**Background**

A maker of large V-twin motorcycle engines is moving from cable throttles to throttles set by the engine control unit. It needs an electronic throttle body: a motor-driven butterfly valve that meters the intake air between the air cleaner and the manifold. Yearly volume is 100,000.

**Goals**

- The plate moves from shut to edge-on to the flow within 0.15 s.
- With the power off, the plate returns by itself from either side to an opening of 50 to 90 mm², enough to ride home. At least 0.25 N m drives it there.
- At 12 V the drive puts 1 N m on a plate stuck by deposits, also at 120 °C.
- Shut, it passes at most 20 kg/h of air at 0.8 bar of manifold vacuum.
- Two independent angle signals run on a 5 V supply.
- Life is 5 million strokes.

**Constraints**

- Bore 55 mm; 55 mm between the two seats.
- Air cleaner: three M6 screws on a 41 mm radius, at 43°, 146.5° and 244.5° from the line joining the manifold screws; gasket 56 to 66 mm across. Beside flange and ears the back plate is cut away, and the body may stand 15 mm past the seat.
- Manifold: two M6 screws from below, 74 mm apart, their line 4.5 mm off the bore's axis toward 270°; gasket 56 to 61 mm across.
- One 3/16 inch vapour hose.
- One six-way plug for 1.5 x 0.6 mm blades at 4 mm pitch: two for the drive, four for the sensors.
- Room: 170 mm across, 125 mm along the plate's axis, 75 mm along the bore. Mass at most 0.75 kg.
- -40 to 120 °C, road spray, engine vibration; 6 to 16 V supply.
- Works cost at most €45, drive included.

**Design reasoning**

## What the plate has to withstand

At 0.8 bar of vacuum the shut plate carries 0.08 MPa x 2,376 mm² = 190 N, about 95 N at each bearing. The drive must overcome the return torque as well as a stuck plate, so its hot stall torque sizes the gears. Power-off return has to work from both sides of the default opening.

## Air past a nearly shut plate

A plate that shuts square to the bore uncovers little at first: 7° of travel gives about 17 mm², with the edge gap and the plate's 1.9 mm thickness counted. Shut at a slant of 6°, the same 7° gives 47 mm². I take the slant, cut the plate's edge at that angle, and set shut at 6°, default at 13° and open at 90°. As 47 mm² is too little, the default must move to about 15.5°, which isn't in the model yet.

The edge gap is 0.07 mm a side, or 0.10 mm with bore H7 and plate h7 at their limits. Choked flow through 55π x 0.10 = 17 mm² is about 15 kg/h. Heat shifts the plate about 0.03 mm along the shaft (32 mm x 10 x 10⁻⁶/K x 100 K), which takes nearly half of the 0.07 mm. Brass expands nearly as much as aluminium and keeps this gap.

## Main choices

| Question | Option | Result at the brief's limits |
|---|---|---|
| Drive | Motor directly on the shaft | Needs about 15 times the torque of a 31 mm motor; far over 0.75 kg |
| | One gear stage | A 20:1 sector has an 84 mm radius and sweeps more than 75 mm |
| | **Two gear stages** | 58/12 x 49/12 = 19.7 in a flat case |
| Air to ride home | Spring shuts the plate; fixed bypass | 50 mm² always open passes about 43 kg/h when shut |
| | **Two springs meeting at a default stop** | Opening exists only with power off |
| Angle signal | Wiper on a track | Wears through 5 million strokes and vibration |
| | **Magnets and a two-die Hall chip** | No contact |
| Body | Moulded plastic | The bore grows about 0.08 mm a side more than the plate when hot; about 27 kg/h |
| | Separate bolted gear case | Another machined joint between shaft and gears; costs more |
| | **One aluminium casting** | All seats cut in one piece |

## Gears, and where the ratio stops

A 31 mm motor in its usual winding stalls at 120 N mm cold and about 70 N mm at 120 °C. Through 19.7:1, at about 87% efficiency, that is 2.1 and 1.2 N m at the shaft.

A full 1 N m after the return spring's 0.49 N m would need about 24.5:1, or a 72-tooth first wheel. Its rim would come within 4.8 mm of the shaft's axis, where the magnet holder swings out to more than 9 mm. A larger motor costs mass and money. I keep 58 teeth and the same can, but need at least 87 N mm at 120 °C (1.49 N m / 19.7 / 0.87). So the motor is wound with 0.7 times the turns, in thicker wire. Its resistance falls with the square of the turns and its torque per ampere only with the turns, so it stalls at 120 / 0.7 = 170 N mm cold and 70 / 0.7 = 100 N mm hot. Hot, that is 100 x 19.7 x 0.87 = 1.71 N m at the shaft, or 1.22 N m after the spring. Gears of 76% efficiency would still do.

At 20 °C this motor would draw 12 A, or 16 A on a 16 V supply, and there about 21 A at -40 °C, so the engine control unit must limit the drive to 9 A. That is still to be agreed with the engine's maker. The hot motor stalls at just under that and loses nothing; the cold one is held to 126 N mm, or 2.2 N m at the shaft.

Both 12-tooth gears have +0.3 profile shift against undercut, and their wheels -0.3, so the centre distances stay at 24.5 and 30.5 mm.

## Two springs and a lever

The return spring (1.6 mm wire, 29.6 mm mean coil, 6 turns) has 120 N mm/rad. Wound 158°, it gives 0.33 N m at default, and 0.49 N m with the plate open. It holds a loose lever on a cast stop.

The default spring between lever and sector gear gives 0.35 N m, rising to about 0.40 N m at shut. On opening, the gear takes the lever along; on closing, the lever stays and only the default spring winds. A set screw stops the plate before it can wedge.

## Shaft, bearings and plate

The shaft is 10 mm across, flattened to 8.4 mm in the bore to block less air. If its two cheeks bend separately, the vacuum gives about 150 MPa at the screw holes (0.9 N m on 6 mm³ each).

A ball bearing fixes it endwise. A closed needle cup carries and seals the far end; a lip seal keeps bore air from the gear case. The plate slides into a sawn slot, centres itself in the bore through 4 mm holes, and is clamped by two M3 screws. Their tips are staked, because a lost screw would enter the engine.

## Pieces, materials and processes

| Piece | Material | Process | What it asks |
|---|---|---|---|
| Housing | Aluminium A380 | Die cast, painted, machined | Draft; 0.5 mm stock on main faces; bearing seats in line |
| Plate | Brass C260 | Stamped, edge machined | Strip within 0.03 mm |
| Shaft | 16MnCr5 | Turned, milled, track hardened, ground, plated | Grinding relief at the shoulder |
| Lever bush | C10C | Cold headed, end ground | One axis, no undercut |
| Default lever, idler | PPS-GF40 | Injection moulded | Even walls |
| Sector gear | PA6-GF30 | Moulded round insert and magnets | Faces left bare where the mould holds the magnets |
| Gear insert | Steel S500MC | Stamped, shaft's hole shaved | Holes that key the plastic; 6 mm across the flats within 0.02 mm, the hole's rounded edge toward the shaft |
| Pinion | Sintered steel | Pressed and sintered | One outline |
| Springs | Spring steel wire | Coiled, stress relieved | Room to shrink as they wind |
| Cover, lead holder | PBT-GF30 | Injection moulded | Leads held against the melt |
| Terminals | Brass C260 | Stamped and bent, plated | One thickness |
| Cover seal | Silicone | Moulded | 20% squeeze: 3 mm in a 2.4 mm groove |
| Nipple; hose bead | S235; C10C | Tube bent; ring headed; both zinc plated | Straight tube ends |
| Sensor board | FR4 | Etched, placed, reflowed | Chip on the shaft's axis |

At 100,000 a year, dies and moulds are soon paid back. The cost aim settles the single casting and the moulded gears.

Bought parts are the motor and its rubber tail ring, 688 ball bearing and its retaining ring, BK1010 needle cup, lip seal, 5 mm gear pin, samarium cobalt magnets, two-die Hall chip, split cover sleeves, and standard screws and washer.

## Order of assembly

1. Bond the nipple, with its bead brazed on, and press in the gear pin.
2. Insert the shaft; fit lip seal, ball bearing, retaining ring and needle cup.
3. Turn the shaft open, slide in the plate, centre it shut, tighten and stake the screws.
4. Fit bush and return spring. Hold the lever 2 mm high, wind it, and drop it behind its stop.
5. Add the default spring; wind and drop the sector gear the same way. Draw it home on the shaft's flats with an M4 screw and washer, which then clamp it.
6. Set the closed stop by air flow and lock it.
7. Fit the motor with its pinion, then the idler.
8. Screw on the cover, which carries leads, board and seal and plugs in the motor.
9. Program both sensor dies through the plug.

## Check against the brief

| Target | Verdict |
|---|---|
| Bore, seats, screws, gaskets, hose, plug | Met; 55 mm H7 bore, 55 mm between seats; three 6.4 mm holes on a 41 mm radius at the angles asked; two M6 threads 74 mm apart, 4.5 mm off the axis; seats 55.5 to 67.5 mm and 55 to at least 64 mm across; 5 mm nipple; six 1.5 x 0.61 mm blades at 4 mm pitch |
| Open within 0.15 s | To be tested; 84° takes 0.039 s at 7,100 rpm, before acceleration |
| Default opening 50 to 90 mm² | Not met as drawn: 46 to 54 mm² (edge gap of 12 to 17 mm² included) before the errors of stop, lever and gear. The cast stop must move about 2.5° toward open, for 66 to 75 mm²; those errors are then to be summed and the opening tested. Play of 0.12 mm at the shaft's flats would allow ±1.3°, or 38 to 63 mm² as drawn. So shaft and insert are both held to 6 mm within 0.02 mm there, which leaves at most 0.02 mm of play, or ±0.2° |
| Return torque 0.25 N m | Not shown yet: the springs give at least 0.33 N m from either side, which leaves 0.08 N m for wire tolerance, relaxation at 120 °C and the drag of seal, gears and unpowered motor. These are to be measured; if they take more, the springs need thicker wire |
| 1 N m on a stuck plate | Met by calculation: at 120 °C about 1.2 N m after the spring near open, 1.4 N m near default; cold about 1.7 N m at 9 A. The gears' efficiency at 120 °C is still to be measured |
| Shut flow 20 kg/h | To be tested; about 15 kg/h calculated |
| Two angle signals | Two-die chip on 5 V, on the shaft's axis; the board's tracks and capacitors are still to be laid out and aren't in the model; chip ratings and signals to be tested |
| 5 million strokes; heat, cold, spray, vibration; 6 to 16 V | To be tested. The return spring's wire swings between about 820 and 1,220 MPa; its grade must first be chosen and its fatigue life worked out |
| Room 170 x 125 x 75 mm | Met: 150 x 110 x 68 mm |
| At most 15 mm past the air cleaner's seat | Met: nipple 13 mm, gear case 9 mm |
| Mass 0.75 kg | Estimated 0.64 kg; to be weighed |
| €45 | Not costed; pieces, motor and assembly must be priced before release. Served by one casting, moulded gears and a standard-size motor, though its own winding may cost more |

The weak spot is the gear's seat on the shaft. Its flats engage only 1.3 mm, because the shaft stops 0.6 mm short of the washer so that the screw always clamps. Alone they would see over 300 MPa at the drive's 9 A limit, and over a third more without it at 12 V. That is too much for soft DC01 sheet, and if the seat gives way, no spring can shut the plate. So the insert is of S500MC, which yields at 500 MPa. Even this steel needs the 9 A limit: without it, even at 20 °C the motor stalls on 16 V at 227 N mm instead of 126, and the flats would see over 540 MPa. Where the insert fits tight, that adds pressure of its own, and clamp friction must carry part of the torque, which needs a test before release. The shaft's own flats bear the same pressure outside its hardened track, so their strength must be specified too.

design.py (build123d, millimetres) builds the pieces and their assembly, and ends with product, the parts list, where each made piece names the folder of its shop programs. Its other words: bodies: what moves as one, the first standing still; joins: how the copies of a body hold; joints: a tree, each at 0 in the pose drawn; stops: copies that meet at the end of a range; couples: gears, screws, belts and cables; followers: pushed along until they touch; springs: their two ends; order: each copy with the way it comes from, and how far; show: about six seconds of the product at work; stands: false if it is held, hung or bolted down; mounted: what a wall, door or bench holds; set: formed after fitting; part_of: the larger machine; yearly: how many are made in a year; spec: the ratings, loads, sizes and flows of such a product; tolerances: datums, sizes and fits that matter, by piece. Part 1 of 2:

FILE: design.py
"""Electronic throttle body. Origin of the pieces: where the bore (z) meets the shaft (y).
Angles about the shaft run from +x toward +z, the way the plate opens."""
import math
from functools import cache

from build123d import *


# Barrel and air cleaner flange
BORE, MOUTH, MOUTH_Z, CORE_Z = 55, 55.5, 5.5, -8
TOP, BOTTOM = 21.5, -33.5
BARREL_R, RING_R, RING_Z, RIM_T = 31, 33.75, 14, 2.5
BACK_R = 32  # the barrel's rear half
DRAFT, STOCK = 2, 0.5
EAR_PITCH, EAR_ANGLES, EAR_R, EAR_HOLE = 41, (43, 146.5, 244.5), 6.5, 6.4
PAD_ANGLE, PAD_OUT, PAD_W = -45, 36.3, 11
KNOB, PIP, TAB_HOLE = (-33, -17), (-33.5, 33), (-28, 34)
TAB_END = 39
TAB = [(-15, 26), (-15, TAB_END), (-31.5, TAB_END, 1), (-36, 26), (-24, 19)]
LUG, LUG_R, LUG_TOP = (37, -4.5), 6.5, -22.5
LUGS = [LUG, (-LUG[0], LUG[1])]  # M6 for the manifold
LUG_THREAD, CHEEK = 6, 2.5
POST, POST_R, POST_TOP, POST_HOLE, POST_DEEP = (39.3, 17), 5, 17.5, 5.6, 4.5
MARK, MARK_R, MARK_TOP, MARK_AF = (41, 32), 4.5, 17, 6.4
# Nipple for a 3/16 inch hose
NIPPLE_D, NIPPLE_WALL, NIPPLE_Z, NIPPLE_LEAN = 5, 0.7, 14, 58
NIPPLE_BOSS, NIPPLE_BOSS_W, NIPPLE_SEAT, NIPPLE_HOLE, NIPPLE_PORT = -38.5, 11, -30, 5.1, 3.5
NIPPLE_BEND, NIPPLE_END, BEAD_R, BEAD_L, BEAD_IN = 7.5, 22.5, 3.3, 4, NIPPLE_D / 2 + 0.03
NIPPLE_X = NIPPLE_BOSS - NIPPLE_BEND
BEAD = [(BEAD_IN, 0), (BEAD_R - 0.2, 0), (BEAD_R, 0.2), (BEAD_R, 2.2), (BEAD_R - 0.35, BEAD_L), (BEAD_IN, BEAD_L)]
# Shaft and plate
SHUT, REST, OPEN = 6, 13, 90  # the plate's angle from square to the bore
SHAFT_D, SHAFT_HOLE, SHAFT_START, SHAFT_FLAT, FLAT_Y = 10, 10.2, -38, 4.2, 27.8
SLOT_W, SLOT_Y, SAW_D, SAW_OUT = 2.04, 27.75, 57.15, 11  # 2 +0.05/0 wide once plated; sawn from both sides, it runs out short of the seal
SAW_TRAVEL = SLOT_Y - math.sqrt(SAW_D**2 / 4 - SAW_OUT**2)
PLATE_T, PLATE_GAP, PLATE_HOLE, PLATE_SCREW_Y = 1.9, 0.07, 4, 14  # strip within 0.03; the holes let it centre itself
PLATE_SCREW, PLATE_SCREW_L, SCREW_PASS, STAKED_D = 3, 10, 3.2, 3.8
KEY_D, KEY_AF, KEY_PLAY, KEY_L, RELIEF, END_HOLE = 8, 6, 0.12, 2.1, (7.6, 0.9), 9.5  # the gear's insert has play on the round, but fits closely on the flats
TUBE_R, TUBE_END, TUBE_BORE = 11.7, -45.5, 19.5
CUP_BORE, CUP_OD, CUP_L, CUP_NEEDLE, CUP_N, CUP_WALL, CUP_Y = SHAFT_D, 14, 10, 1.5, 18, 0.5, -40  # needle cup BK1010, which takes 8.4 of shaft
CUP_FLOOR, CUP_SEAT = CUP_Y + CUP_L + 0.3, 13.975  # R6
BALL_BORE, BALL_D, BALL_W, BALL_Y, BALL_SEAT, JOURNAL = 8, 16, 5, 32.4, 15.985, 8.004  # ball bearing 688 on k5
LIP_D, LIP_W, LIP_Y = 14.2, 3, 29.3  # shaft seal 10 x 14 x 3 with its rubber rim
HUB_R, HUB_Y, LEAD_IN, LEAD_ANGLE, LEAD_L, TIGHT = 11.9, 39.3, 0.3, 30, 4.5, 0.03
# Gears: module, teeth of pinion and wheel
FAST, SLOW, SHIFT, BACKLASH = (0.7, 12, 58), (1, 12, 49), 0.3, 0.12
IDLER_X = SLOW[0] * (SLOW[1] + SLOW[2]) / 2
MOTOR_X = IDLER_X + FAST[0] * (FAST[1] + FAST[2]) / 2
TOOTH, RATIO = 360 / SLOW[2], FAST[2] / FAST[1] * SLOW[2] / SLOW[1]
SECTOR_Y, WEB_TOP, SECTOR_TOP, SECTOR_R, SECTOR_FAN = 47.3, 51.2, 52.7, 13.2, (-12 * TOOTH, 3 * TOOTH)
WHEEL_Y, WHEEL_TOP, PINION_Y, PINION_TOP, PINION_BORE, KNURL_D = 53.3, 57.5, 52, 58, 3.16, 3.25
PIN_D, PIN_HOLE, PIN_L, PIN_Y, GATE_PAD, IDLER_RUN = 5, 4.98, 24, 37, 8, (47.4, 55.2)
INSERT_Y, INSERT_T, INSERT_R, KEY_HOLES = 48.2, 1.9, 19, (14.5, 3.5, (-65, -35, -5))
SHAFT_END = INSERT_Y + INSERT_T - 0.6  # short of the washer, so that the screw always clamps the insert
MAGNET_T, MAGNET_W, MAGNET_H, MAGNET_R, MAGNET_Y, MAGNET_WALL = 4, 6, 5, 5.4, 52.3, 0.8  # about 30 mT across the sensor
MAGNET_ANGLE = 90 + REST - (SHUT + OPEN) / 2  # they stand upright at mid travel, clear of the idler
END_STOP, SUPPORT_D, SUPPORT_HOLE, SUPPORT_R = (1.5, 2), 1.5, 3.2, 7.75  # the mould's stops beside the magnets and its pins under them
STOP_X, STOP_Y, STOP_Z, STOP_D, STOP_L = -11, 48.5, -17.5, 3, 20  # closed stop, set by air flow; its thread lock seals the hole
# Gear case
WALL, STEP_Y, FLOOR_Y, FLANGE_Y, FACE_Y = 2.5, 42.3, 45.5, 46.5, 51.5
CASE_R, CASE_X, NOTCH_X = 29, 46, 18.5
FLANGE_X, FLANGE_Z = (-32.5, 77), 30.5
CORNERS, SCREW_D = [(x, z) for x in (-27.5, 70.5) for z in (23.5, -23.5)], 4
CHEST_R, CHEST_TOP = 24.5, 20  # round the springs
CAN_R, CAN_ROOT_R, CAN_END, CAP_R, CAP_END = 19, 19.8, -6.5, 9.5, -12.5
RIB_Y, RIB_TOP, WEB_T = -1.5, 18, 4
MOTOR_SCREWS, DOME_R, DOME_Y = [(52.5, 21), (52.5, -21)], 5.3, 39.5
MOTOR_D, MOTOR_TAIL, MOTOR_PILOT, PILOT_L, MOTOR_FLANGE, MOTOR_SHAFT = 31, -2, 34, 4, 1.5, 3.175
RING_SEAT = -7  # ledge under the rubber ring that steadies the motor's tail
# Default lever and springs: wire, coil radius, pitch, first coil's y, leg reach, legs' angles
LEVER_Y, LEVER_FLOOR, LEVER_BRIM, LEVER_TOP, LEVER_R, BRIM_R = 39.9, 41.1, 44.5, 46.9, 12.1, 16.5
BUSH_D, COLLAR_Y, NAVE_R, NAVE_PLAY = 10, 38.9, 6.35, 0.2
PEG_R, PEG_SWEEP, PEG_Y, REST_Y, CATCH, WINDOW = 20, 20, 45.5, 42, 2, 100  # lever and gear are wound while lifted by CATCH
RETURN = dict(wire=1.6, r=14.8, pitch=1.96, y=32, reach=20.6, first=-40, last=5 * 360 + 325)
DEFAULT = dict(wire=1.5, r=7.85, pitch=1.56, y=41.9, reach=12.6, first=75, last=85 - 3 * 360)
BUSH = [(BALL_BORE / 2, BALL_Y + BALL_W), (5.2, BALL_Y + BALL_W), (5.2, COLLAR_Y - 1), (6.2, COLLAR_Y - 1, 0.2), (6.2, COLLAR_Y, 0.2),
        (BUSH_D / 2, COLLAR_Y), (BUSH_D / 2, INSERT_Y, 0.2), (BALL_BORE / 2, INSERT_Y)]
# Cover
RIM_Y, ROOF_IN, ROOF_Y, COVER_IN, COVER_OUT, PROUD, SEAM = 59, 61.5, 64, 26, 29.2, 0.2, 0.4
CORE_OUTS = [(-20.5, 26.3, 4), (-28.4, 15.5, 3.4), (63.3, 27, 3.4), (73.6, 14.3, 4.4)]  # x, z, diameter
SEAL_R, SEAL_W, SEAL_H, GROOVE_W, GROOVE_H, SLEEVE_D = 28.4, 1.5, 3, 2.3, 2.4, 6
NUBS, NUB_D, NUB_H = 14, 2.5, 1.8
GUIDES, GUIDE_L = [(0, 152), (0, 208), (CASE_X, 40), (CASE_X, -40)], 5.5  # x and angle
SOCKET_X, SOCKET_W, SOCKET_H, SOCKET_Y, SOCKET_WALL, ARM_Y = 91, 13.5, 35.5, 40.5, 1.3, 59.5
FIN_X, FIN_Y, FIN_H = 100.5, 47.5, 29
PITCH, BLADE_W, BLADE_T, BLADE_Y = 4, 1.5, 0.61, 47
LEAD_Y, LEAD_R, POINT, TAB_Y, TAIL_X, TAIL_Y = 62.4, 0.8, (1, 0.4), 47.2, 13, 58.5
MOTOR_LEADS, SENSOR_LEADS = [k * PITCH for k in (-2.5, 2.5)], [k * PITCH for k in (-1.5, -0.5, 0.5, 1.5)]
BARS, BAR_W, BAR_L, BAR_SKIN, HOLDER_Y = [23.5 + 14 * k for k in range(5)], 2, 24, 0.8, 60.9  # lead holder
BOARD_X, BOARD_H, BOARD_T, BOARD_Y, TAIL_HOLE = (-13, 16.5), 28, 1.2, 61, 2
STAKES, STAKE_D, STAKE_HOLE, STAKE_HEAD = [(-9, 8.5), (-9, -8.5), (7, 8.5)], 2.4, 2.8, (4, 0.8)

LOW = (Align.CENTER, Align.CENTER, Align.MIN)
HIGH = (Align.CENTER, Align.CENTER, Align.MAX)
LEAN = math.tan(math.radians(DRAFT))
RING_UNDER = Plane.XY.offset(RING_Z).rotated((-1, 0, 0))  # faces that a slide of the die passes
LUG_OVER = Plane((0, LUG[1], LUG_TOP), x_dir=(1, 0, 0), z_dir=(0, -LEAN, 1))
BOSS_UNDER = Plane((0, 0, NIPPLE_Z - 5), x_dir=(1, 0, 0), z_dir=(0, LEAN, 1))
NIPPLE_MOUTH = Pos(NIPPLE_BOSS - 0.2, 0, NIPPLE_Z) * Rot(0, -90, 0)


def fore(y):
    """Sketch plane (x, z) that looks toward the bore."""
    return Plane.XZ.offset(-y)


def aft(y):
    """Sketch plane (x, -z) that looks toward the cover."""
    return Plane((0, y, 0), x_dir=(1, 0, 0), z_dir=(0, 1, 0))


def polar(r, angle):
    return r * math.cos(math.radians(angle)), r * math.sin(math.radians(angle))


def rounded(points):
    """A face through corners (u, v) or (u, v, radius)."""
    with BuildSketch() as face:
        with BuildLine():
            Polyline([p[:2] for p in points], close=True)
        make_face()
        for u, v, r in (p for p in points if len(p) == 3):
            fillet(face.vertices().sort_by_distance((u, v, 0))[0], r)
    flat = face.face()
    return flat if flat.normal_at().Z > 0 else -flat


def turned(points, x=0):
    """A body of revolution along y, from corners (radius, y) or (radius, y, fillet)."""
    return Pos(x, 0, 0) * Solid.revolve(rounded(points), 360, Axis.Y)


def fan(inner, outer, start, end):
    with BuildSketch() as face:
        with BuildLine():
            a, b = CenterArc((0, 0), inner, start, end - start), CenterArc((0, 0), outer, start, end - start)
            Line(a @ 0, b @ 0)
            Line(a @ 1, b @ 1)
        make_face()
    flat = face.face()
    return flat if flat.normal_at().Z > 0 else -flat


def knee(spring):
    """The radius at which a leg's straight part begins."""
    return math.sqrt(spring["r"] * (spring["r"] + 4 * spring["wire"]))


def peg(spring, leg, side, outer, start, end, gap=0):
    """Outline of a curved peg, with its angles counted from one flank of a spring's leg; side 1 is the opening side."""
    face = fan(knee(spring), outer, start, end)
    return Rot(0, 0, spring[leg]) * Pos(0, side * (spring["wire"] / 2 + gap)) * face.fillet_2d(0.3, face.vertices())


def teeth(module, count, shift, first=0):
    """Outline of a 20 degree involute gear with round roots and a tooth at the angle `first`."""
    pitch, pressure, step = module * count / 2, math.radians(20), 360 / count
    base, root, tip = pitch * math.cos(pressure), pitch + module * (shift - 1.4), pitch + module * (shift + 1)
    involute = lambda a: math.tan(a) - a
    half = (math.pi / 2 + 2 * shift * math.tan(pressure) - BACKLASH) / count + involute(pressure)
    foot = max(base, root + 0.2 * module)
    flank = [(r, math.degrees(half - involute(math.acos(base / r)))) for r in (foot, (2 * foot + tip) / 3, tip)]
    with BuildSketch() as gear:
        with BuildLine():
            for a in (first + k * step for k in range(count)):
                up, down = ([polar(r, a + side * w) for r, w in flank] for side in (-1, 1))
                ThreePointArc(up)
                Line(up[2], down[2])
                ThreePointArc(down)
                ThreePointArc(down[0], polar(root, a + step / 2), polar(foot, a + step - flank[0][1]))
        make_face()
    return gear.sketch


def stadium(r):
    with BuildSketch() as face:
        SlotCenterPoint((CASE_X / 2, 0), (0, 0), 2 * r)
    return face.sketch


def case_outline(inset):
    """Round the sector gear, then square-shouldered round idler and motor."""
    r = CASE_R - inset
    with BuildSketch() as face:
        with Locations((0, 0), (CASE_X, 0)):
            Circle(r)
        add(rounded([(NOTCH_X + inset, r), (NOTCH_X + inset - 1, 0), (NOTCH_X + inset, -r), (CASE_X, -r), (CASE_X, r)]))
        fillet([v for v in face.vertices() if abs(v.X - NOTCH_X - inset) < 1.5], 1.8)
    return face.sketch


def flange_outline(proud):
    (left, right), z = FLANGE_X, FLANGE_Z + proud
    left, right, lean = left - proud, right + proud, z * LEAN
    return rounded([(left, 0, 99), (left + lean, -z, 5), (right - lean, -z, 5), (right, 0, 99), (right - lean, z, 5), (left + lean, z, 5)])


def chest_outline(inset):
    r, top = CHEST_R - inset, CHEST_TOP - inset
    with BuildSketch() as face:
        Circle(r)
        split(bisect_by=Plane.XZ)
        add(rounded([(r, 0), (r - top * LEAN, top, 7 - inset), (top * LEAN - r, top, 7 - inset), (-r, 0)]))
    return face.sketch


def case_tier(outline, y):
    """A tier of the gear case: its front leans back above and below the die's parting."""
    with BuildPart() as tier:
        with BuildSketch(fore(FACE_Y + STOCK)):
            add(outline)
        extrude(amount=FACE_Y + STOCK - y + 1)
        for side in (1, -1):
            split(bisect_by=Plane((0, y, 0), z_dir=(0, 1, -side * LEAN / 2)))
        front = [e for e in tier.edges() if max(v.Y for v in e.vertices()) < y + 1 and abs(e.center().Z) > 0.01]
        fillet(front, 1.3)
    return tier.part


def air_cleaner_flange():
    with BuildPart() as flange:
        with BuildSketch(Plane.XY.offset(RING_Z - 1)) as plan:
            Circle(RING_R + 0.3)
            for angle in EAR_ANGLES:
                SlotCenterPoint(polar(EAR_PITCH - 10, angle), polar(EAR_PITCH, angle), 2 * EAR_R + 0.6)
            with Locations(Rot(0, 0, PAD_ANGLE)):
                add(rounded([(30, -PAD_W - 2), (PAD_OUT + 0.3, -PAD_W / 2), (PAD_OUT + 0.3, PAD_W / 2), (30, PAD_W + 2)]))
            fillet([v for v in plan.vertices() if abs(math.hypot(v.X, v.Y) - RING_R - 0.3) < 0.01 and abs(v.Y) > 1], 3)
        extrude(amount=TOP + STOCK - RING_Z + 1, taper=DRAFT)
        with BuildSketch(Plane.XY.offset(RING_Z - 1)):  # bracket tab and ejector pads
            add(rounded(TAB))
        extrude(amount=CHEST_TOP - RING_Z + 1, taper=DRAFT)
        with Locations((*PIP, RING_Z - 1)):
            Cone(2.4, 2.1, CHEST_TOP - RING_Z + 1.5, align=LOW)
        with Locations((*KNOB, 0)):
            add(Rot(90, 0, 0) * turned([(0, RING_Z - 1), (4.6, RING_Z - 1), (4.3, 18.5, 1.5), (2.5, 18.5), (2.4, 19.5), (0, 19.5)]))
        split(bisect_by=RING_UNDER)
    return flange.part


def barrel():
    with BuildPart() as body:
        with Locations((0, 0, BOTTOM - STOCK)):
            Cylinder(BARREL_R, TOP - BOTTOM, rotation=(0, 0, 90), align=LOW)
        add(turned([(0, TUBE_END - STOCK), (TUBE_R, TUBE_END - STOCK), (TUBE_R + 0.6, -20), (0, -20)]))
        fillet([e for e in body.edges() if e.geom_type == GeomType.BSPLINE], 2)
        with BuildSketch(Plane.XZ):  # bead at the manifold end
            add(rounded([(30, BOTTOM - STOCK), (RING_R, BOTTOM - STOCK), (RING_R, BOTTOM + RIM_T, 0.8), (30, BOTTOM + RIM_T + 4.5)]))
        revolve(axis=-Axis.Z, revolution_arc=180)
        with Locations((0, 0, BOTTOM - STOCK)):
            Cone(BACK_R, BACK_R + 0.9, RING_Z + 1 - BOTTOM, 180, align=(Align.CENTER, Align.MIN, Align.MIN))
    return body.part


def manifold_lugs():
    with BuildPart() as lugs:
        x, y = LUG
        with BuildSketch(Plane.XY.offset(BOTTOM - STOCK)):
            add(rounded([(23, y - 15), (30, y - LUG_R, 6), (x + LUG_R, y - LUG_R, LUG_R - 0.1), (x + LUG_R, y + LUG_R, LUG_R - 0.1), (23, y + LUG_R)]))
        extrude(amount=LUG_TOP + 1 - BOTTOM + STOCK, taper=-DRAFT)
        split(bisect_by=LUG_OVER, keep=Keep.BOTTOM)
        with BuildSketch(Plane.XY.offset(LUG_TOP - 1)):  # rib up the barrel's side
            add(rounded([(29, -1), (BACK_R + 1, -1), (BACK_R + 1.2, CHEEK), (29, CHEEK)]))
        extrude(amount=NIPPLE_Z - LUG_TOP)
        mirror(about=Plane.YZ)
    return lugs.part


def spring_room():
    """Pocket round the bearing hub, with the default stop and the return spring's seat."""
    with BuildPart() as room:
        with BuildSketch(fore(FLOOR_Y)):
            add(chest_outline(WALL))
        extrude(amount=28, taper=DRAFT)
        with BuildSketch(fore(REST_Y)):  # low, so that the spring's leg passes over it as it is wound
            add(peg(RETURN, "last", -1, CHEST_R, -PEG_SWEEP - 12, -PEG_SWEEP, gap=(REST_Y - PEG_Y - 2) * LEAN))
        extrude(amount=25, taper=-DRAFT, mode=Mode.SUBTRACT)
        Cylinder(BARREL_R, 99, mode=Mode.SUBTRACT)
        add(turned([(0, 20), (HUB_R + 0.6, 20), (HUB_R, HUB_Y + STOCK, 0.5), (0, HUB_Y + STOCK)]), mode=Mode.SUBTRACT)
        with BuildSketch(fore(RETURN["y"] + 4)):
            add(peg(RETURN, "first", 1, CASE_R - 2, 0, 12, gap=4 * LEAN))
        extrude(amount=20, taper=-DRAFT, mode=Mode.SUBTRACT)
    return room.part


def motor_pocket():
    """The can with its webs and what stands on it."""
    with BuildPart() as can:
        add(turned([(0, CAP_END), (CAP_R, CAP_END, 2), (CAP_R + 0.7, CAN_END, 3), (CAN_R, CAN_END, 3.5), (CAN_ROOT_R, STEP_Y + 0.5, 1.5),
                    (CAN_ROOT_R + 1.6, STEP_Y + 0.5), (CAN_ROOT_R + 1.6, FLANGE_Y + 1), (0, FLANGE_Y + 1)], MOTOR_X))
        with BuildSketch(Plane.YZ.offset(BARREL_R - 1)):  # rib over the can's end
            add(rounded([(RIB_Y, -WEB_T / 2), (RIB_Y + 3.2, -WEB_T / 2), (RIB_Y + 2.4, RIB_TOP, 0.8), (RIB_Y, RIB_TOP, 0.8)]))
        extrude(amount=MOTOR_X - BARREL_R + 1)
        fillet(can.edges(Select.NEW), 1)
        with BuildSketch():  # web to the barrel, and the rib along the can
            add(rounded([(20, 0), (MOTOR_X, 0), (MOTOR_X + CAN_R - 4.5, CAN_END + 0.4), (MOTOR_X + CAN_R + 0.6, CAN_END + 0.4, 1), (FLANGE_X[1], 1, 5), (FLANGE_X[1], FLANGE_Y + 2), (20, FLANGE_Y + 2)]))
        extrude(amount=WEB_T / 2, both=True)
        for (x, y), r, top in ((POST, POST_R, POST_TOP + 0.3), (MARK, MARK_R, MARK_TOP)):
            with Locations((x, y, 0)):
                add(Rot(90, 0, 0) * turned([(0, 0), (r + top * LEAN, 0), (r, top, r - 4.1), (0, top)]))
            fillet(can.edges(Select.NEW), 1.5)
        with BuildPart(mode=Mode.PRIVATE) as domes:  # over the motor screws
            x, z = MOTOR_SCREWS[0]
            with Locations((0, 0, z)):
                add(turned([(0, DOME_Y - DOME_R), (DOME_R, DOME_Y - DOME_R, DOME_R - 0.3), (DOME_R, FLOOR_Y), (0, FLOOR_Y)], x))
            with BuildSketch(Plane.XY.offset(z - 5)):
                SlotCenterPoint((x, DOME_Y + 1), (x, DOME_Y), 2 * DOME_R + 0.4)
            extrude(amount=5, taper=DRAFT)
            mirror(about=Plane.XY)
        add(domes.part)
    return can.part

def spring_chest():
    with BuildPart() as chest:
        with BuildSketch(fore(FLANGE_Y + 1)):
            add(chest_outline(-2))
        extrude(amount=FLANGE_Y + 0.5 - STEP_Y)
        with BuildSketch(fore(FLOOR_Y)):
            add(chest_outline(0))
        extrude(amount=30)
        fillet([e for e in chest.edges(Select.NEW) if abs(e.center().Y - STEP_Y - 0.5) < 0.01], 1.9)
        with BuildSketch(fore(TAB_END)):  # wall under the bracket tab
            add(rounded([(-CHEST_R, 0), (-20, 0), (-20, RING_Z + 2), (-CHEST_R - 0.4, RING_Z + 2)]))
        extrude(amount=21)
    return chest.part


def collar():
    """Beside the motor the flange and its ear run down to the die's parting."""
    with BuildPart() as wall:
        with BuildSketch() as plan:
            Circle(RING_R + 0.8)
            SlotCenterPoint(polar(EAR_PITCH - 10, EAR_ANGLES[0]), polar(EAR_PITCH, EAR_ANGLES[0]), 2 * EAR_R + 1.6)
            fillet([v for v in plan.vertices() if abs(math.hypot(v.X, v.Y) - RING_R - 0.8) < 0.01 and v.Y > 1], 2.6)
        extrude(amount=RING_Z + 2, taper=DRAFT)
        split(bisect_by=Plane.XZ, keep=Keep.BOTTOM)
        split(bisect_by=Plane.YZ.offset(1 - CHEST_R))
    return wall.part


def nipple_boss():
    with BuildPart() as boss:
        with BuildSketch(Plane.XY.offset(NIPPLE_Z - 6)):
            with Locations((NIPPLE_BOSS - 0.2, 0)):
                RectangleRounded(11, NIPPLE_BOSS_W + 0.8, 1.2, align=(Align.MIN, Align.CENTER))
        extrude(amount=11.5, taper=DRAFT)
        split(bisect_by=BOSS_UNDER)
    return boss.part

@cache
def casting():
    """The housing as it leaves the die."""
    with BuildPart() as cast:
        for first, second in ((barrel(), air_cleaner_flange()), (case_tier(flange_outline(0), FLANGE_Y), case_tier(case_outline(0), STEP_Y))):
            add(first)
            add(second)
            fillet(cast.edges(Select.NEW), 0.8)
        for part in (manifold_lugs(), nipple_boss(), collar(), spring_chest(), motor_pocket()):
            add(part)
        add(turned([(0, PIN_Y - 4), (4.5, PIN_Y - 4, 3), (4.5, FLOOR_Y), (0, FLOOR_Y)], IDLER_X))  # for the gear pin
        with BuildSketch(Plane(z_dir=(0, 0, -1), x_dir=(1, 0, 0), origin=(0, 0, 0))):  # for the stop screw
            add(rounded([(FLANGE_X[0] + 0.5, -FLANGE_Y - 2), (-15, -FLANGE_Y - 2), (-15, 4.5 - STOP_Y), (FLANGE_X[0] + 0.5, 4.5 - STOP_Y, 1.5)]))
        extrude(amount=3.5 - STOP_Z, taper=DRAFT)
        with BuildSketch():
            SlotArc(Edge.make_line(polar(EAR_PITCH, EAR_ANGLES[0]), MARK), 7.5)
        extrude(amount=MARK_TOP - 1.8, taper=DRAFT)

        # Cores
        with BuildSketch(Plane.XZ):
            add(rounded([(0, BOTTOM - 1), (BORE / 2 - 0.25, BOTTOM - 1), (BORE / 2 - 0.75, CORE_Z), (MOUTH / 2 - 0.4, TOP + 1), (0, TOP + 1)]))
        revolve(axis=Axis.Z, mode=Mode.SUBTRACT)
        with BuildSketch(fore(FACE_Y + STOCK)):
            add(case_outline(WALL))
        extrude(amount=FACE_Y + STOCK - FLOOR_Y, taper=DRAFT, mode=Mode.SUBTRACT)
        add(spring_room(), mode=Mode.SUBTRACT)
        with BuildSketch(fore(FACE_Y - 1)):  # open stop
            add(fan(20.5, CASE_R - 1, SECTOR_FAN[1] + OPEN - REST + 0.2, SECTOR_FAN[1] + OPEN - REST + 11))
        extrude(amount=FACE_Y - FLOOR_Y, taper=-1)
        add(turned([(0, CAP_END + 2.8), (5.4, CAP_END + 2.8, 0.5), (5.5, RING_SEAT), (6.55, RING_SEAT), (6.65, RING_SEAT + 2.2), (7.4, CAN_END + 2.8),
                    (MOTOR_D / 2 + 0.3, CAN_END + 2.8, 0.8), (MOTOR_PILOT / 2 - 0.3, FLOOR_Y), (0, FLOOR_Y)], MOTOR_X), mode=Mode.SUBTRACT)
        for end, ledge, floor, d in ((HUB_Y + 1, BALL_Y + 0.3, LIP_Y + 1, BALL_D), (TUBE_END - 1, CUP_Y - 0.3, CUP_FLOOR - 1, TUBE_BORE)):
            add(turned([(0, end), (d / 2 - 0.25, end), (d / 2 - 0.45, ledge), (CUP_OD / 2 - 0.5, ledge), (CUP_OD / 2 - 0.9, floor), (0, floor)]), mode=Mode.SUBTRACT)
        with BuildSketch(Plane.XY.offset(-8)):  # room for an M6 head and its key under the ear
            SlotCenterPoint(polar(EAR_PITCH - 0.6, EAR_ANGLES[0]), polar(EAR_PITCH, EAR_ANGLES[0]), 11.7)
        extrude(amount=RING_Z + 8, taper=1.5, mode=Mode.SUBTRACT)
        for places, d, depth in (([Pos(*p, BOTTOM - STOCK) * Rot(180, 0, 0) for p in LUGS], 4.5, 9.5), ([Pos(*POST, POST_TOP + 0.3)], 5, POST_DEEP),
                                 ([aft(FLOOR_Y).location * Pos(*p) for p in MOTOR_SCREWS], 3, 6), ([NIPPLE_MOUTH], 4.4, 8)):  # leads for the drills
            with Locations(places):
                Cone(d / 2 - depth * LEAN * 1.2, d / 2, depth, align=HIGH, mode=Mode.SUBTRACT)
        with BuildSketch(Plane.XY.offset(MARK_TOP)):
            with Locations(MARK):
                RegularPolygon(MARK_AF / 2, 6, major_radius=False, rotation=15)
        extrude(amount=-1.6, taper=5, mode=Mode.SUBTRACT)
    return cast.part


def make_housing():
    with BuildPart() as housing:
        add(casting())
        with Locations((0, 0, TOP)):
            add(Solid.extrude(rounded([(-50, -50), (40, -50), (40, 36), (-50, 36)]), (0, 0, 1)), mode=Mode.SUBTRACT)
        for plane in (Plane.XY.offset(BOTTOM), fore(FACE_Y), aft(TUBE_END)):
            split(bisect_by=plane)
        Cylinder(BORE / 2, 99, mode=Mode.SUBTRACT)
        with Locations((0, 0, MOUTH_Z)):
            Cylinder(MOUTH / 2, 30, align=LOW, mode=Mode.SUBTRACT)
        with Locations([(*polar(EAR_PITCH, a), TOP) for a in EAR_ANGLES]):
            Hole(EAR_HOLE / 2, 9)
        with Locations((*TAB_HOLE, CHEST_TOP)):
            Hole(2.5, 8)
        with Locations((*POST, POST_TOP)):
            Cylinder(POST_R, 1, align=LOW, mode=Mode.SUBTRACT)
            Hole(POST_HOLE / 2, POST_DEEP)
        with Locations([(*p, LUG_TOP + 1) for p in LUGS]):
            Cylinder(LUG_THREAD / 2, 13, align=HIGH, mode=Mode.SUBTRACT)
        # Bearing seats in one line
        for d, start, end in ((TUBE_BORE, TUBE_END, CUP_Y), (CUP_SEAT, CUP_Y, CUP_FLOOR), (SHAFT_HOLE, CUP_FLOOR, LIP_Y),
                              (CUP_SEAT, LIP_Y, BALL_Y), (BALL_SEAT, BALL_Y, HUB_Y), (2 * HUB_R + 1, HUB_Y, HUB_Y + 1)):
            with Locations(aft(start)):
                Cylinder(d / 2, end - start, align=LOW, mode=Mode.SUBTRACT)
        with Locations(aft(FLOOR_Y)):
            for places, d, depth in (([(MOTOR_X, 0)], MOTOR_PILOT, PILOT_L + 0.5), ([(IDLER_X, 0)], PIN_HOLE, FLOOR_Y - PIN_Y + 1.5), (MOTOR_SCREWS, SCREW_D, 9)):
                with Locations(places):
                    Cylinder(d / 2, depth, align=HIGH, mode=Mode.SUBTRACT)
        for face, x, d in ((aft(HUB_Y), 0, BALL_SEAT), (aft(BALL_Y), 0, CUP_SEAT), (fore(CUP_Y), 0, CUP_SEAT), (aft(FLOOR_Y), IDLER_X, PIN_HOLE)):
            with Locations(face), Locations((x, 0)):  # lead-ins
                Cone(d / 2 + LEAD_IN - LEAD_L * math.tan(math.radians(LEAD_ANGLE)), d / 2 + LEAD_IN, LEAD_L, align=HIGH, mode=Mode.SUBTRACT)
        with Locations(aft(FACE_Y)), Locations(CORNERS):
            Cylinder(SCREW_D / 2, 6, align=HIGH, mode=Mode.SUBTRACT)
        with Locations(Plane.YZ):
            for y, z, d, x in ((0, NIPPLE_Z, NIPPLE_HOLE, NIPPLE_SEAT), (0, NIPPLE_Z, NIPPLE_PORT, -25), (STOP_Y, STOP_Z, STOP_D, STOP_X)):
                with Locations((y, z, x)):
                    Cylinder(d / 2, 30, align=HIGH, mode=Mode.SUBTRACT)
    return housing.part


def cover_guide():
    """It finds the gear case's wall before the blades find the motor."""
    r, tip = CASE_R - WALL - 0.15, FACE_Y - GUIDE_L
    with BuildPart() as guide:
        with BuildSketch(fore(ROOF_IN)):
            add(fan(r - 2.3, r, -6, 6))
        extrude(amount=ROOF_IN - tip, taper=1)
        add(turned([(r - 1.2, tip), (r, tip), (r, tip + 1.6)]), mode=Mode.SUBTRACT)
    return guide.part


def cover_body(stake_end):
    """The cover as moulded, with the board's posts ending at y = stake_end."""
    with BuildPart() as cover:
        with BuildSketch(aft(FACE_Y)):
            add(flange_outline(PROUD))
        extrude(amount=RIM_Y - FACE_Y, taper=1)
        fillet(cover.edges().group_by(Axis.Y)[-1], 1)
        chamfer(cover.edges().group_by(Axis.Y)[0], SEAM)
        with BuildSketch(aft(RIM_Y)):
            add(stadium(COVER_OUT))
        extrude(amount=ROOF_Y - RIM_Y, taper=DRAFT)
        fillet(cover.edges().group_by(Axis.Y)[-1], 1.5)
        with BuildPart(mode=Mode.PRIVATE) as arm:
            with BuildSketch(aft(ARM_Y)):
                with Locations((SOCKET_X, 0)):
                    SlotOverall(SOCKET_H + 0.4, SOCKET_W + 0.4, rotation=90)
                    Rectangle(28, SOCKET_H + 0.4, align=(Align.MAX, Align.CENTER))
            extrude(amount=ROOF_Y - ARM_Y, taper=DRAFT)
            fillet(arm.edges().group_by(Axis.Y)[-1], 1.5)
            with BuildSketch(fore(ARM_Y)):
                with Locations((SOCKET_X, 0)):
                    SlotOverall(SOCKET_H + 0.4, SOCKET_W + 0.4, rotation=90)
            extrude(amount=ARM_Y - SOCKET_Y, taper=0.6)
            with BuildSketch(fore(ARM_Y)):
                with Locations((FLANGE_X[1] + PROUD + 0.3, 0)):
                    Rectangle(14, SOCKET_H + 0.4, align=(Align.MAX, Align.CENTER))
            extrude(amount=ARM_Y - FACE_Y - SEAM, taper=1)
            with BuildSketch(aft(FIN_Y)):  # the plug's latch rides up the ramp and drops behind this fin; two rails guide it
                with Locations((FIN_X, 0)):
                    RectangleRounded(7, FIN_H, 0.8, align=(Align.MAX, Align.CENTER))
            extrude(amount=1.8)
            side = SOCKET_X + SOCKET_W / 2 - 1
            with BuildSketch():
                add(rounded([(side, SOCKET_Y + 1), (side + 1.2, SOCKET_Y + 1), (FIN_X, FIN_Y - 1), (FIN_X, FIN_Y), (side, FIN_Y)]))
            extrude(amount=1.2, both=True)
            with Locations((side, FIN_Y, 9), (side, FIN_Y, -9)):
                Box(2.2, 5.5, 1.4, align=(Align.MIN, Align.MAX, Align.CENTER))
        add(arm.part)
        with BuildSketch(aft(SOCKET_Y)):
            with Locations((SOCKET_X, 0)):
                SlotOverall(SOCKET_H - 2 * SOCKET_WALL, SOCKET_W - 2 * SOCKET_WALL, rotation=90)
        extrude(amount=ARM_Y - SOCKET_Y, taper=0.6, mode=Mode.SUBTRACT)
        with BuildSketch(aft(FACE_Y)):
            add(stadium(COVER_IN))
        extrude(amount=ROOF_IN - FACE_Y, taper=1, mode=Mode.SUBTRACT)
        with BuildSketch(aft(FACE_Y)):  # seal groove
            add(stadium(SEAL_R + GROOVE_W / 2))
            add(stadium(SEAL_R - GROOVE_W / 2), mode=Mode.SUBTRACT)
        extrude(amount=GROOVE_H, mode=Mode.SUBTRACT)
        with Locations(aft(FACE_Y)), Locations(CORNERS):
            Cylinder(SLEEVE_D / 2 - TIGHT, RIM_Y - FACE_Y, align=LOW, mode=Mode.SUBTRACT)
        with Locations([Pos(x, 0, 0) * Rot(0, -angle, 0) for x, angle in GUIDES]):
            add(cover_guide())
        with BuildSketch(fore(ROOF_IN)):  # towers round the motor contacts
            with Locations([(MOTOR_X, z) for z in MOTOR_LEADS]):
                RectangleRounded(3.4, 4.2, 0.8)
        extrude(amount=ROOF_IN - PINION_Y - 1, taper=1)
        pin, end = PIN_D / 2 + 0.1, WHEEL_TOP + 1
        add(turned([(pin, ROOF_IN), (pin, end + 0.4), (pin + 0.4, end), (4.5, end), (4.6, ROOF_IN)], IDLER_X))
        with Locations(fore(ROOF_IN)), Locations(STAKES):
            for d, end in ((4.5, BOARD_Y), (STAKE_D, stake_end)):
                Cylinder(d / 2, ROOF_IN - end, align=LOW)
        for x, z, d in CORE_OUTS:
            with Locations([aft(ROOF_Y).location * Pos(x, side * z) for side in (1, -1)]):
                Cone(d / 2 - 0.1, d / 2 + 0.1, ROOF_Y - FACE_Y - GROOVE_H - 1.6, align=HIGH, mode=Mode.SUBTRACT)
        with BuildSketch(aft(ROOF_Y)):  # ribs over the lead holder's bars
            with Locations([(x, 0) for x in BARS]):
                RectangleRounded(BAR_W + 4, BAR_L + 4, 1.5)
        extrude(amount=BAR_SKIN, taper=30)
    return cover.part


def make_cover():
    with BuildPart() as cover:
        add(cover_body(BOARD_Y - BOARD_T))
        add([*leads(), make_lead_holder()], mode=Mode.SUBTRACT)
        with Locations(fore(BOARD_Y - BOARD_T)), Locations(STAKES):  # heat-staked over the board
            Cylinder(STAKE_HEAD[0] / 2, STAKE_HEAD[1], align=LOW)
    return cover.part


def lead(x, tip):
    """A strip bent to a U: from its blade in the socket along the cover's roof to x, and down to tip."""
    t, (long, narrow) = BLADE_T / 2, POINT
    with BuildPart() as strip:
        with BuildSketch():
            add(rounded([(SOCKET_X + t, BLADE_Y), (SOCKET_X + t, LEAD_Y + BLADE_T, LEAD_R + BLADE_T), (x - t, LEAD_Y + BLADE_T, LEAD_R + BLADE_T),
                         (x - t, tip), (x + t, tip), (x + t, LEAD_Y, LEAD_R), (SOCKET_X - t, LEAD_Y, LEAD_R), (SOCKET_X - t, BLADE_Y)]))
        extrude(amount=BLADE_W / 2, both=True)
        for u, y in ((SOCKET_X, BLADE_Y), (x, tip)):
            with BuildSketch(Plane.YZ.offset(u)):
                for side in (1, -1):
                    add(rounded([(y, side * (BLADE_W / 2 - narrow)), (y + long, side * BLADE_W / 2), (y, side * BLADE_W / 2)]))
            extrude(amount=1, both=True, mode=Mode.SUBTRACT)
    return strip.part


@cache
def make_motor_terminal():
    return lead(MOTOR_X, TAB_Y)


@cache
def make_sensor_terminal():
    return lead(TAIL_X, TAIL_Y)


def leads():
    return [Pos(0, 0, z) * make_motor_terminal() for z in MOTOR_LEADS] + [Pos(0, 0, z) * make_sensor_terminal() for z in SENSOR_LEADS]


@cache
def make_lead_holder():
    """A ladder moulded round the six leads. It sits in the core of the cover's mould and keeps them in place against the melt."""
    with BuildPart() as holder:
        with BuildSketch(aft(LEAD_Y)):
            with Locations([(x, 0) for x in BARS]):
                RectangleRounded(BAR_W, BAR_L, 0.5)
        extrude(amount=BLADE_T + BAR_SKIN)
        with BuildSketch(fore(LEAD_Y)):
            with Locations([(x, 0) for x in BARS]):
                RectangleRounded(BAR_W, BAR_L, 0.5)
            with Locations((BARS[2], 0)), GridLocations(0, 4 * PITCH, 1, 2):
                Rectangle(BARS[-1] - BARS[0], 1.6)
        extrude(amount=LEAD_Y - HOLDER_Y)
        with BuildSketch(fore(LEAD_Y)):  # a keel takes the place of a core in the cover's thick end wall
            with Locations((CASE_X + SEAL_R, 0)):
                RectangleRounded(BAR_W + 0.4, BAR_L - 2, 0.5)
        extrude(amount=LEAD_Y - FACE_Y - GROOVE_H - 1.6, taper=1)
        add(leads(), mode=Mode.SUBTRACT)
    return holder.part


def make_cover_seal():
    with BuildPart() as seal:
        with BuildSketch(fore(FACE_Y + GROOVE_H)):
            add(stadium(SEAL_R + SEAL_W / 2))
            add(stadium(SEAL_R - SEAL_W / 2), mode=Mode.SUBTRACT)
        extrude(amount=SEAL_H)
        fillet(seal.edges().group_by(Axis.Y)[0], 0.5)
        with BuildSketch(fore(FACE_Y + GROOVE_H)):  # nubs that grip the groove
            with Locations(stadium(SEAL_R).wire().positions([(k + 0.5) / NUBS for k in range(NUBS)])):
                Circle(NUB_D / 2)
        extrude(amount=NUB_H)
    return seal.part


def make_sensor_board():
    with BuildPart() as board:
        with BuildSketch():
            with Locations((BOARD_X[0], 0)):
                Rectangle(BOARD_X[1] - BOARD_X[0], BOARD_H, align=(Align.MIN, Align.CENTER))
            with Locations(STAKES):
                Circle(STAKE_HOLE / 2, mode=Mode.SUBTRACT)
            with Locations([(TAIL_X, z) for z in SENSOR_LEADS]):
                Circle(TAIL_HOLE / 2, mode=Mode.SUBTRACT)
        extrude(amount=BOARD_T)
    return board.part


def make_plate():
    with BuildPart() as plate:
        Cylinder(BORE / 2 - PLATE_GAP, 20, rotation=(0, SHUT, 0))  # the edge is cut at the closing angle
        Box(2 * BORE, 2 * BORE, PLATE_T, mode=Mode.INTERSECT)
        with GridLocations(0, 2 * PLATE_SCREW_Y, 1, 2):
            Hole(PLATE_HOLE / 2)
    return plate.part


def make_shaft():
    r, seat, key, neck = SHAFT_D / 2, JOURNAL / 2, (KEY_D - KEY_PLAY) / 2, RELIEF[0] / 2
    with BuildPart() as shaft:
        add(turned([(0, SHAFT_START), (r - 0.3, SHAFT_START), (r, SHAFT_START + 0.5), (r, BALL_Y - 0.7), (r - 0.25, BALL_Y), (neck, BALL_Y), (neck, BALL_Y + RELIEF[1]),
                    (seat, BALL_Y + RELIEF[1]), (seat, BALL_Y + BALL_W - 0.5), (key, BALL_Y + BALL_W - 0.2), (key, SHAFT_END - 0.2), (key - 0.2, SHAFT_END), (0, SHAFT_END)]))
        with Locations([(0, 0, side * (SHAFT_FLAT + 1)) for side in (1, -1)]):
            Box(SHAFT_D, 2 * FLAT_Y, 2, mode=Mode.SUBTRACT)
        with BuildSketch():
            with GridLocations(2 * SAW_OUT, 0, 2, 1):
                SlotCenterToCenter(2 * SAW_TRAVEL, SAW_D, rotation=90)
        extrude(amount=SLOT_W / 2, both=True, mode=Mode.SUBTRACT)
        with GridLocations(0, 2 * PLATE_SCREW_Y, 1, 2):
            Hole(PLATE_SCREW / 2)
            Cylinder(SCREW_PASS / 2, r, align=HIGH, mode=Mode.SUBTRACT)
        with Locations(aft(SHAFT_END)):
            Cylinder(SCREW_D / 2, END_HOLE, align=HIGH, mode=Mode.SUBTRACT)
            with GridLocations(0, KEY_AF + 2, 1, 2):
                Box(KEY_D, 2, KEY_L, align=HIGH, mode=Mode.SUBTRACT)
    return shaft.part


def make_lever_bush():
    """The lever's journal. The gear screw clamps insert, bush and inner ring against the shaft's shoulder."""
    return turned(BUSH)


def make_nipple():
    with BuildPart() as nipple:
        with BuildLine() as path:
            FilletPolyline((NIPPLE_SEAT, 0), (NIPPLE_X, 0), (NIPPLE_X, NIPPLE_END), radius=NIPPLE_BEND)
        with BuildSketch(Plane.YZ.offset(NIPPLE_SEAT)):
            Circle(NIPPLE_D / 2)
            Circle(NIPPLE_D / 2 - NIPPLE_WALL, mode=Mode.SUBTRACT)
        sweep(path=path.wire())
    return nipple.part


def make_hose_bead():
    """A ring brazed on the nipple's end."""
    return turned(BEAD)


def stop_tab():
    """The insert's tab, which meets the stop screw square when the plate is shut."""
    return Rot(0, 0, REST - SHUT) * rounded([(STOP_X, 0), (STOP_X, STOP_Z - 3.5, 1), (0, STOP_Z - 3.5, 1), (0, 0)])

@cache
def make_gear_insert():
    radius, hole, angles = KEY_HOLES
    with BuildPart() as insert:
        with BuildSketch(fore(INSERT_Y + INSERT_T)) as outline:
            Circle(-STOP_X + 0.5)
            add(fan(5, INSERT_R, SECTOR_FAN[0] - 5, SECTOR_FAN[1] - 5))
            add(stop_tab())
            fillet([v for v in outline.vertices() if v.Y > 0 and v.X > 0], 1)
            with Locations([polar(radius, a) for a in angles]):  # the plastic keys through these
                Circle(hole / 2, mode=Mode.SUBTRACT)
            with PolarLocations(SUPPORT_R, 2, MAGNET_ANGLE):  # the mould's pins reach the magnets through these
                Circle(SUPPORT_HOLE / 2, mode=Mode.SUBTRACT)
            with BuildSketch(mode=Mode.SUBTRACT):
                Circle(KEY_D / 2)
                Rectangle(KEY_D, KEY_AF, rotation=REST, mode=Mode.INTERSECT)
        extrude(amount=INSERT_T)
    return insert.part


def magnet_places():
    return [Rot(0, turn - MAGNET_ANGLE, 0) * Pos(MAGNET_R + MAGNET_T / 2, MAGNET_Y + MAGNET_H / 2, 0) for turn in (0, 180)]

@cache
def make_magnet():
    """Bought. Both are magnetised after moulding, along the line that joins them."""
    with BuildPart() as magnet:
        Box(MAGNET_T, MAGNET_H, MAGNET_W)
    return magnet.part


def magnet_supports():
    """The room of the mould's two pins, which bear on the magnets' undersides; their feet shut on the insert."""
    with BuildPart() as pins:
        for d, end in ((SUPPORT_HOLE + 1, INSERT_Y), (SUPPORT_D, MAGNET_Y)):
            with BuildSketch(fore(end)):
                with PolarLocations(SUPPORT_R, 2, MAGNET_ANGLE):
                    Circle(d / 2)
            extrude(amount=end - SECTOR_Y)
    return pins.part


def make_sector_gear():
    top, wall = MAGNET_Y + MAGNET_H + MAGNET_WALL, MAGNET_WALL + 0.2
    with BuildPart() as gear:
        with BuildSketch(fore(WEB_TOP)):
            Circle(SECTOR_R)
            add(fan(5, 21.5, *SECTOR_FAN))
        extrude(amount=WEB_TOP - SECTOR_Y)
        with BuildSketch(fore(SECTOR_TOP)):
            add(teeth(SLOW[0], SLOW[2], -SHIFT, TOOTH / 2))
            add(fan(20.5, 30, *SECTOR_FAN), mode=Mode.INTERSECT)
        extrude(amount=SECTOR_TOP - SECTOR_Y)
        with BuildSketch(aft(WEB_TOP)):  # closes round both ends of each magnet
            RectangleRounded(2 * (MAGNET_R + MAGNET_T + wall), MAGNET_W + 2 * wall, 1.2, rotation=-MAGNET_ANGLE)
        extrude(amount=top - WEB_TOP, taper=1)
        with BuildSketch(aft(MAGNET_Y)):  # where the mould holds them: a fork over top and sides, and a stop at each end
            Rectangle(2 * SECTOR_R, MAGNET_W / 2, rotation=-MAGNET_ANGLE)
            with Locations(Rot(0, 0, -MAGNET_ANGLE)), GridLocations(2 * MAGNET_R + MAGNET_T, MAGNET_W + END_STOP[1], 2, 2):
                Rectangle(*END_STOP)
        extrude(amount=top - MAGNET_Y, taper=-1, mode=Mode.SUBTRACT)
        add(magnet_supports(), mode=Mode.SUBTRACT)
        add(turned([(0, SECTOR_Y), (NAVE_R + 0.5, SECTOR_Y), (NAVE_R + 0.5, INSERT_Y), (4.7, INSERT_Y), (4.7, INSERT_Y + INSERT_T), (4.8, top), (0, top)]), mode=Mode.SUBTRACT)
        with BuildSketch(fore(SECTOR_Y)):  # long enough to keep the default spring's leg while the gear is lifted over the lever's lug
            add(peg(DEFAULT, "last", 1, DEFAULT["reach"], 0, 24, gap=-LEAN / 2))
        extrude(amount=CATCH + 2.1, taper=DRAFT / 2)
        add([make_gear_insert(), *(place * make_magnet() for place in magnet_places())], mode=Mode.SUBTRACT)
    return gear.part


def make_idler_gear():
    bore, end = PIN_D / 2 + 0.1, WHEEL_TOP + 0.7
    with BuildPart() as gear:
        with BuildSketch(fore(WHEEL_Y)):
            add(teeth(SLOW[0], SLOW[1], SHIFT, 180))
        extrude(amount=WHEEL_Y - SECTOR_Y + 0.8)
        with BuildSketch(fore(WHEEL_TOP)):
            add(teeth(FAST[0], FAST[2], -SHIFT, 180 / FAST[2]))
        extrude(amount=WHEEL_TOP - WHEEL_Y)
        add(turned([(4.8, WHEEL_Y + 2.2, 0.8), (16.8, WHEEL_Y + 2.2, 0.8), (17, WHEEL_TOP), (4.6, WHEEL_TOP)]), mode=Mode.SUBTRACT)
        add(turned([(0, FLOOR_Y + 0.2), (4.2, FLOOR_Y + 0.2), (4.2, end), (0, end)]))
        add(turned([(0, WHEEL_Y), (1.3, WHEEL_Y), (1.1, end), (0, end)], GATE_PAD))
        low, high = IDLER_RUN  # the bore runs under the middle of both tooth loads, and is eased beyond
        add(turned([(0, FLOOR_Y), (bore + 0.3, FLOOR_Y), (bore, low), (bore, high), (bore + 0.3, end), (0, end)]), mode=Mode.SUBTRACT)
    return gear.part


def make_pinion():
    with BuildPart() as gear:
        with BuildSketch(fore(PINION_TOP)):
            add(teeth(FAST[0], FAST[1], SHIFT, 180))
            Circle(PINION_BORE / 2, mode=Mode.SUBTRACT)
        extrude(amount=PINION_TOP - PINION_Y)
    return gear.part


def lever_window():
    """Both legs of the default spring lie in it; the lower one bears on its edge."""
    with BuildPart() as window:
        with BuildSketch(fore(LEVER_FLOOR)):
            with Locations(Rot(0, 0, DEFAULT["first"]) * Pos(0, 0.04 - DEFAULT["wire"] / 2)):
                add(fan(9, BRIM_R + 2, 0, WINDOW))
        extrude(amount=LEVER_FLOOR - LEVER_TOP, taper=-3)
    return window.part


def make_default_lever():
    bore, inside, foot, top = (BUSH_D + NAVE_PLAY) / 2, LEVER_R - 1.4, COLLAR_Y + 0.1, INSERT_Y - 0.2
    with BuildPart() as lever:
        add(turned([(bore, foot + 0.6), (bore + 0.2, foot), (NAVE_R - 0.1, foot), (NAVE_R, LEVER_Y, 0.4), (LEVER_R - 0.1, LEVER_Y, 0.5), (LEVER_R, LEVER_BRIM, 0.6), (BRIM_R, LEVER_BRIM), (BRIM_R, LEVER_TOP),
                    (inside + 0.1, LEVER_TOP), (inside, LEVER_FLOOR), (NAVE_R, LEVER_FLOOR, 0.4), (NAVE_R - 0.1, top), (bore + 0.2, top), (bore, top - 0.6)]))
        add(lever_window(), mode=Mode.SUBTRACT)
        with BuildSketch(fore(LEVER_TOP)):  # arm
            with Locations(Rot(0, 0, RETURN["last"] - PEG_SWEEP / 2 - 2)):
                add(rounded([polar(BRIM_R - 1, -32), polar(PEG_R + 3, -12), polar(PEG_R + 3, 12), polar(BRIM_R - 1, 32)]))
            Circle(PEG_R + 0.8, mode=Mode.INTERSECT)
        extrude(amount=LEVER_TOP - LEVER_BRIM)
        with BuildSketch(fore(PEG_Y)):  # between the return spring's leg and the default stop
            add(peg(RETURN, "last", -1, PEG_R, -PEG_SWEEP, 0, gap=-2 * LEAN))
        extrude(amount=PEG_Y - REST_Y + CATCH, taper=DRAFT)
        fillet(lever.edges(Select.NEW), 0.4)
        with BuildSketch(fore(SECTOR_Y + CATCH)):  # the sector gear drives the lever by this lug
            add(fan(SECTOR_R + 0.5, BRIM_R, SECTOR_FAN[1], SECTOR_FAN[1] + 38))
        extrude(amount=SECTOR_Y + CATCH - LEVER_TOP)
    return lever.part


def coil(spring):
    """Hand (1: with the opening), degrees of the coil, and degrees that each leg's bend takes up."""
    lead_in = math.degrees(math.asin(2 * spring["wire"] / (spring["r"] + 2 * spring["wire"])))
    turn = spring["last"] - spring["first"]
    return math.copysign(1, turn), abs(turn) - 2 * lead_in, lead_in


def leg_tip(spring, leg):
    x, z = polar(spring["reach"], spring[leg])
    return Vector(x, spring["y"] + (leg == "last") * spring["pitch"] * coil(spring)[1] / 360, z)


def torsion_spring(spring):
    wire, r = spring["wire"], spring["r"]
    hand, turn, lead_in = coil(spring)
    first, last = leg_tip(spring, "first"), leg_tip(spring, "last")
    at = lambda radius, angle, y: fore(y).from_local_coords(polar(radius, angle))
    with BuildPart() as part:
        with BuildLine() as path:
            start = Line(first, at(knee(spring), spring["first"], first.Y))
            start = TangentArc(start @ 1, at(r, spring["first"] + hand * lead_in, first.Y), tangent=start % 1)
            end = Line(last, at(knee(spring), spring["last"], last.Y))
            end = TangentArc(end @ 1, at(r, spring["last"] - hand * lead_in, last.Y), tangent=end % 1)
            loops = math.ceil(turn / 60)
            on_coil = lambda k: at(r, spring["first"] + hand * (lead_in + turn * k / loops), first.Y + (last.Y - first.Y) * k / loops)
            for k in range(loops):
                ThreePointArc(on_coil(k), on_coil(k + 0.5), on_coil(k + 1))
        with BuildSketch(Plane(first, z_dir=(first.X, 0, first.Z))):
            Circle(wire / 2)
        sweep(path=path.wire())
    return part.part


def make_return_spring():
    return torsion_spring(RETURN)


def make_default_spring():
    return torsion_spring(DEFAULT)


# Bought parts


def ring(inner, outer, width):
    with BuildPart() as part:
        Cylinder(outer / 2, width, align=LOW)
        Hole(inner / 2)
    return part.part


def screw(d, length, head_d, head_h, key):
    """Its head bears on z = 0; a set screw has none. Without a key's size it has a cross recess."""
    r = d / 2
    head = [(head_d / 2, 0), (head_d / 2, head_h, 0.3 if key else head_h / 2)] if head_h else []
    with BuildPart() as part:
        add(Rot(90, 0, 0) * turned([(0, -length), (r - 0.45, -length), (r, 0.45 - length), (r, 0), *head, (0, head_h)]))
        with BuildSketch(Plane.XY.offset(head_h)):
            if key:
                RegularPolygon(key / 2, 6, major_radius=False)
            else:
                for angle in (0, 90):
                    Rectangle(d + 0.4, 1, rotation=angle)
        extrude(amount=-0.55 * d, mode=Mode.SUBTRACT)
    return part.part


def make_plate_screw():
    """Drawn as fitted: a waffle punch spreads its tip over the shaft."""
    grip = 2 * SHAFT_FLAT
    high = (PLATE_SCREW_L - grip) * (PLATE_SCREW / STAKED_D) ** 2
    with BuildPart() as part:
        add(screw(PLATE_SCREW, grip + high, 5.6, 2.4, 0))
        with Locations((0, 0, -grip)):
            Cylinder(STAKED_D / 2, high, align=HIGH)
        with BuildSketch(Plane.XY.offset(-grip - high)):
            for angle in (45, -45):
                with Locations(Rot(0, 0, angle)), GridLocations(0, 0.8, 1, 4):
                    Rectangle(STAKED_D + 1, 0.25)
        extrude(amount=0.2, mode=Mode.SUBTRACT)
    return part.part


def make_cover_sleeve():
    """Split, so that it springs into a moulded hole; drawn as fitted."""
    with BuildPart() as sleeve:
        add(ring(4.5, SLEEVE_D, RIM_Y - FACE_Y))
        Box(SLEEVE_D, 0.5, 20, align=(Align.MIN, Align.CENTER, Align.CENTER), mode=Mode.SUBTRACT)
    return sleeve.part


def make_cup_cup():
    with BuildPart() as cup:
        Cylinder(CUP_OD / 2, CUP_L)
        fillet(cup.edges().filter_by(GeomType.CIRCLE), 0.8 * CUP_WALL)  # drawn and rolled over
        Cylinder(CUP_OD / 2 - CUP_WALL, CUP_L - 2 * CUP_WALL, mode=Mode.SUBTRACT)
        Cylinder(CUP_BORE / 2 + 0.2 * CUP_NEEDLE, CUP_L / 2, align=(Align.CENTER, Align.CENTER, Align.MIN), mode=Mode.SUBTRACT)  # open at the top alone
    return Pos(0, 0, CUP_L / 2) * cup.part


def make_cup_needles():
    middle, room = (CUP_BORE + CUP_NEEDLE) / 2, CUP_L - 2 * CUP_WALL
    with BuildPart() as needles:
        Cylinder(middle + 0.25 * CUP_NEEDLE, room - 0.2)  # the cage
        Cylinder(middle - 0.2 * CUP_NEEDLE, room, mode=Mode.SUBTRACT)
        with PolarLocations(middle, CUP_N):
            Cylinder(CUP_NEEDLE / 2 - 0.01, room - 0.4 * CUP_NEEDLE - 0.6)
    return Pos(0, 0, CUP_L / 2) * needles.part
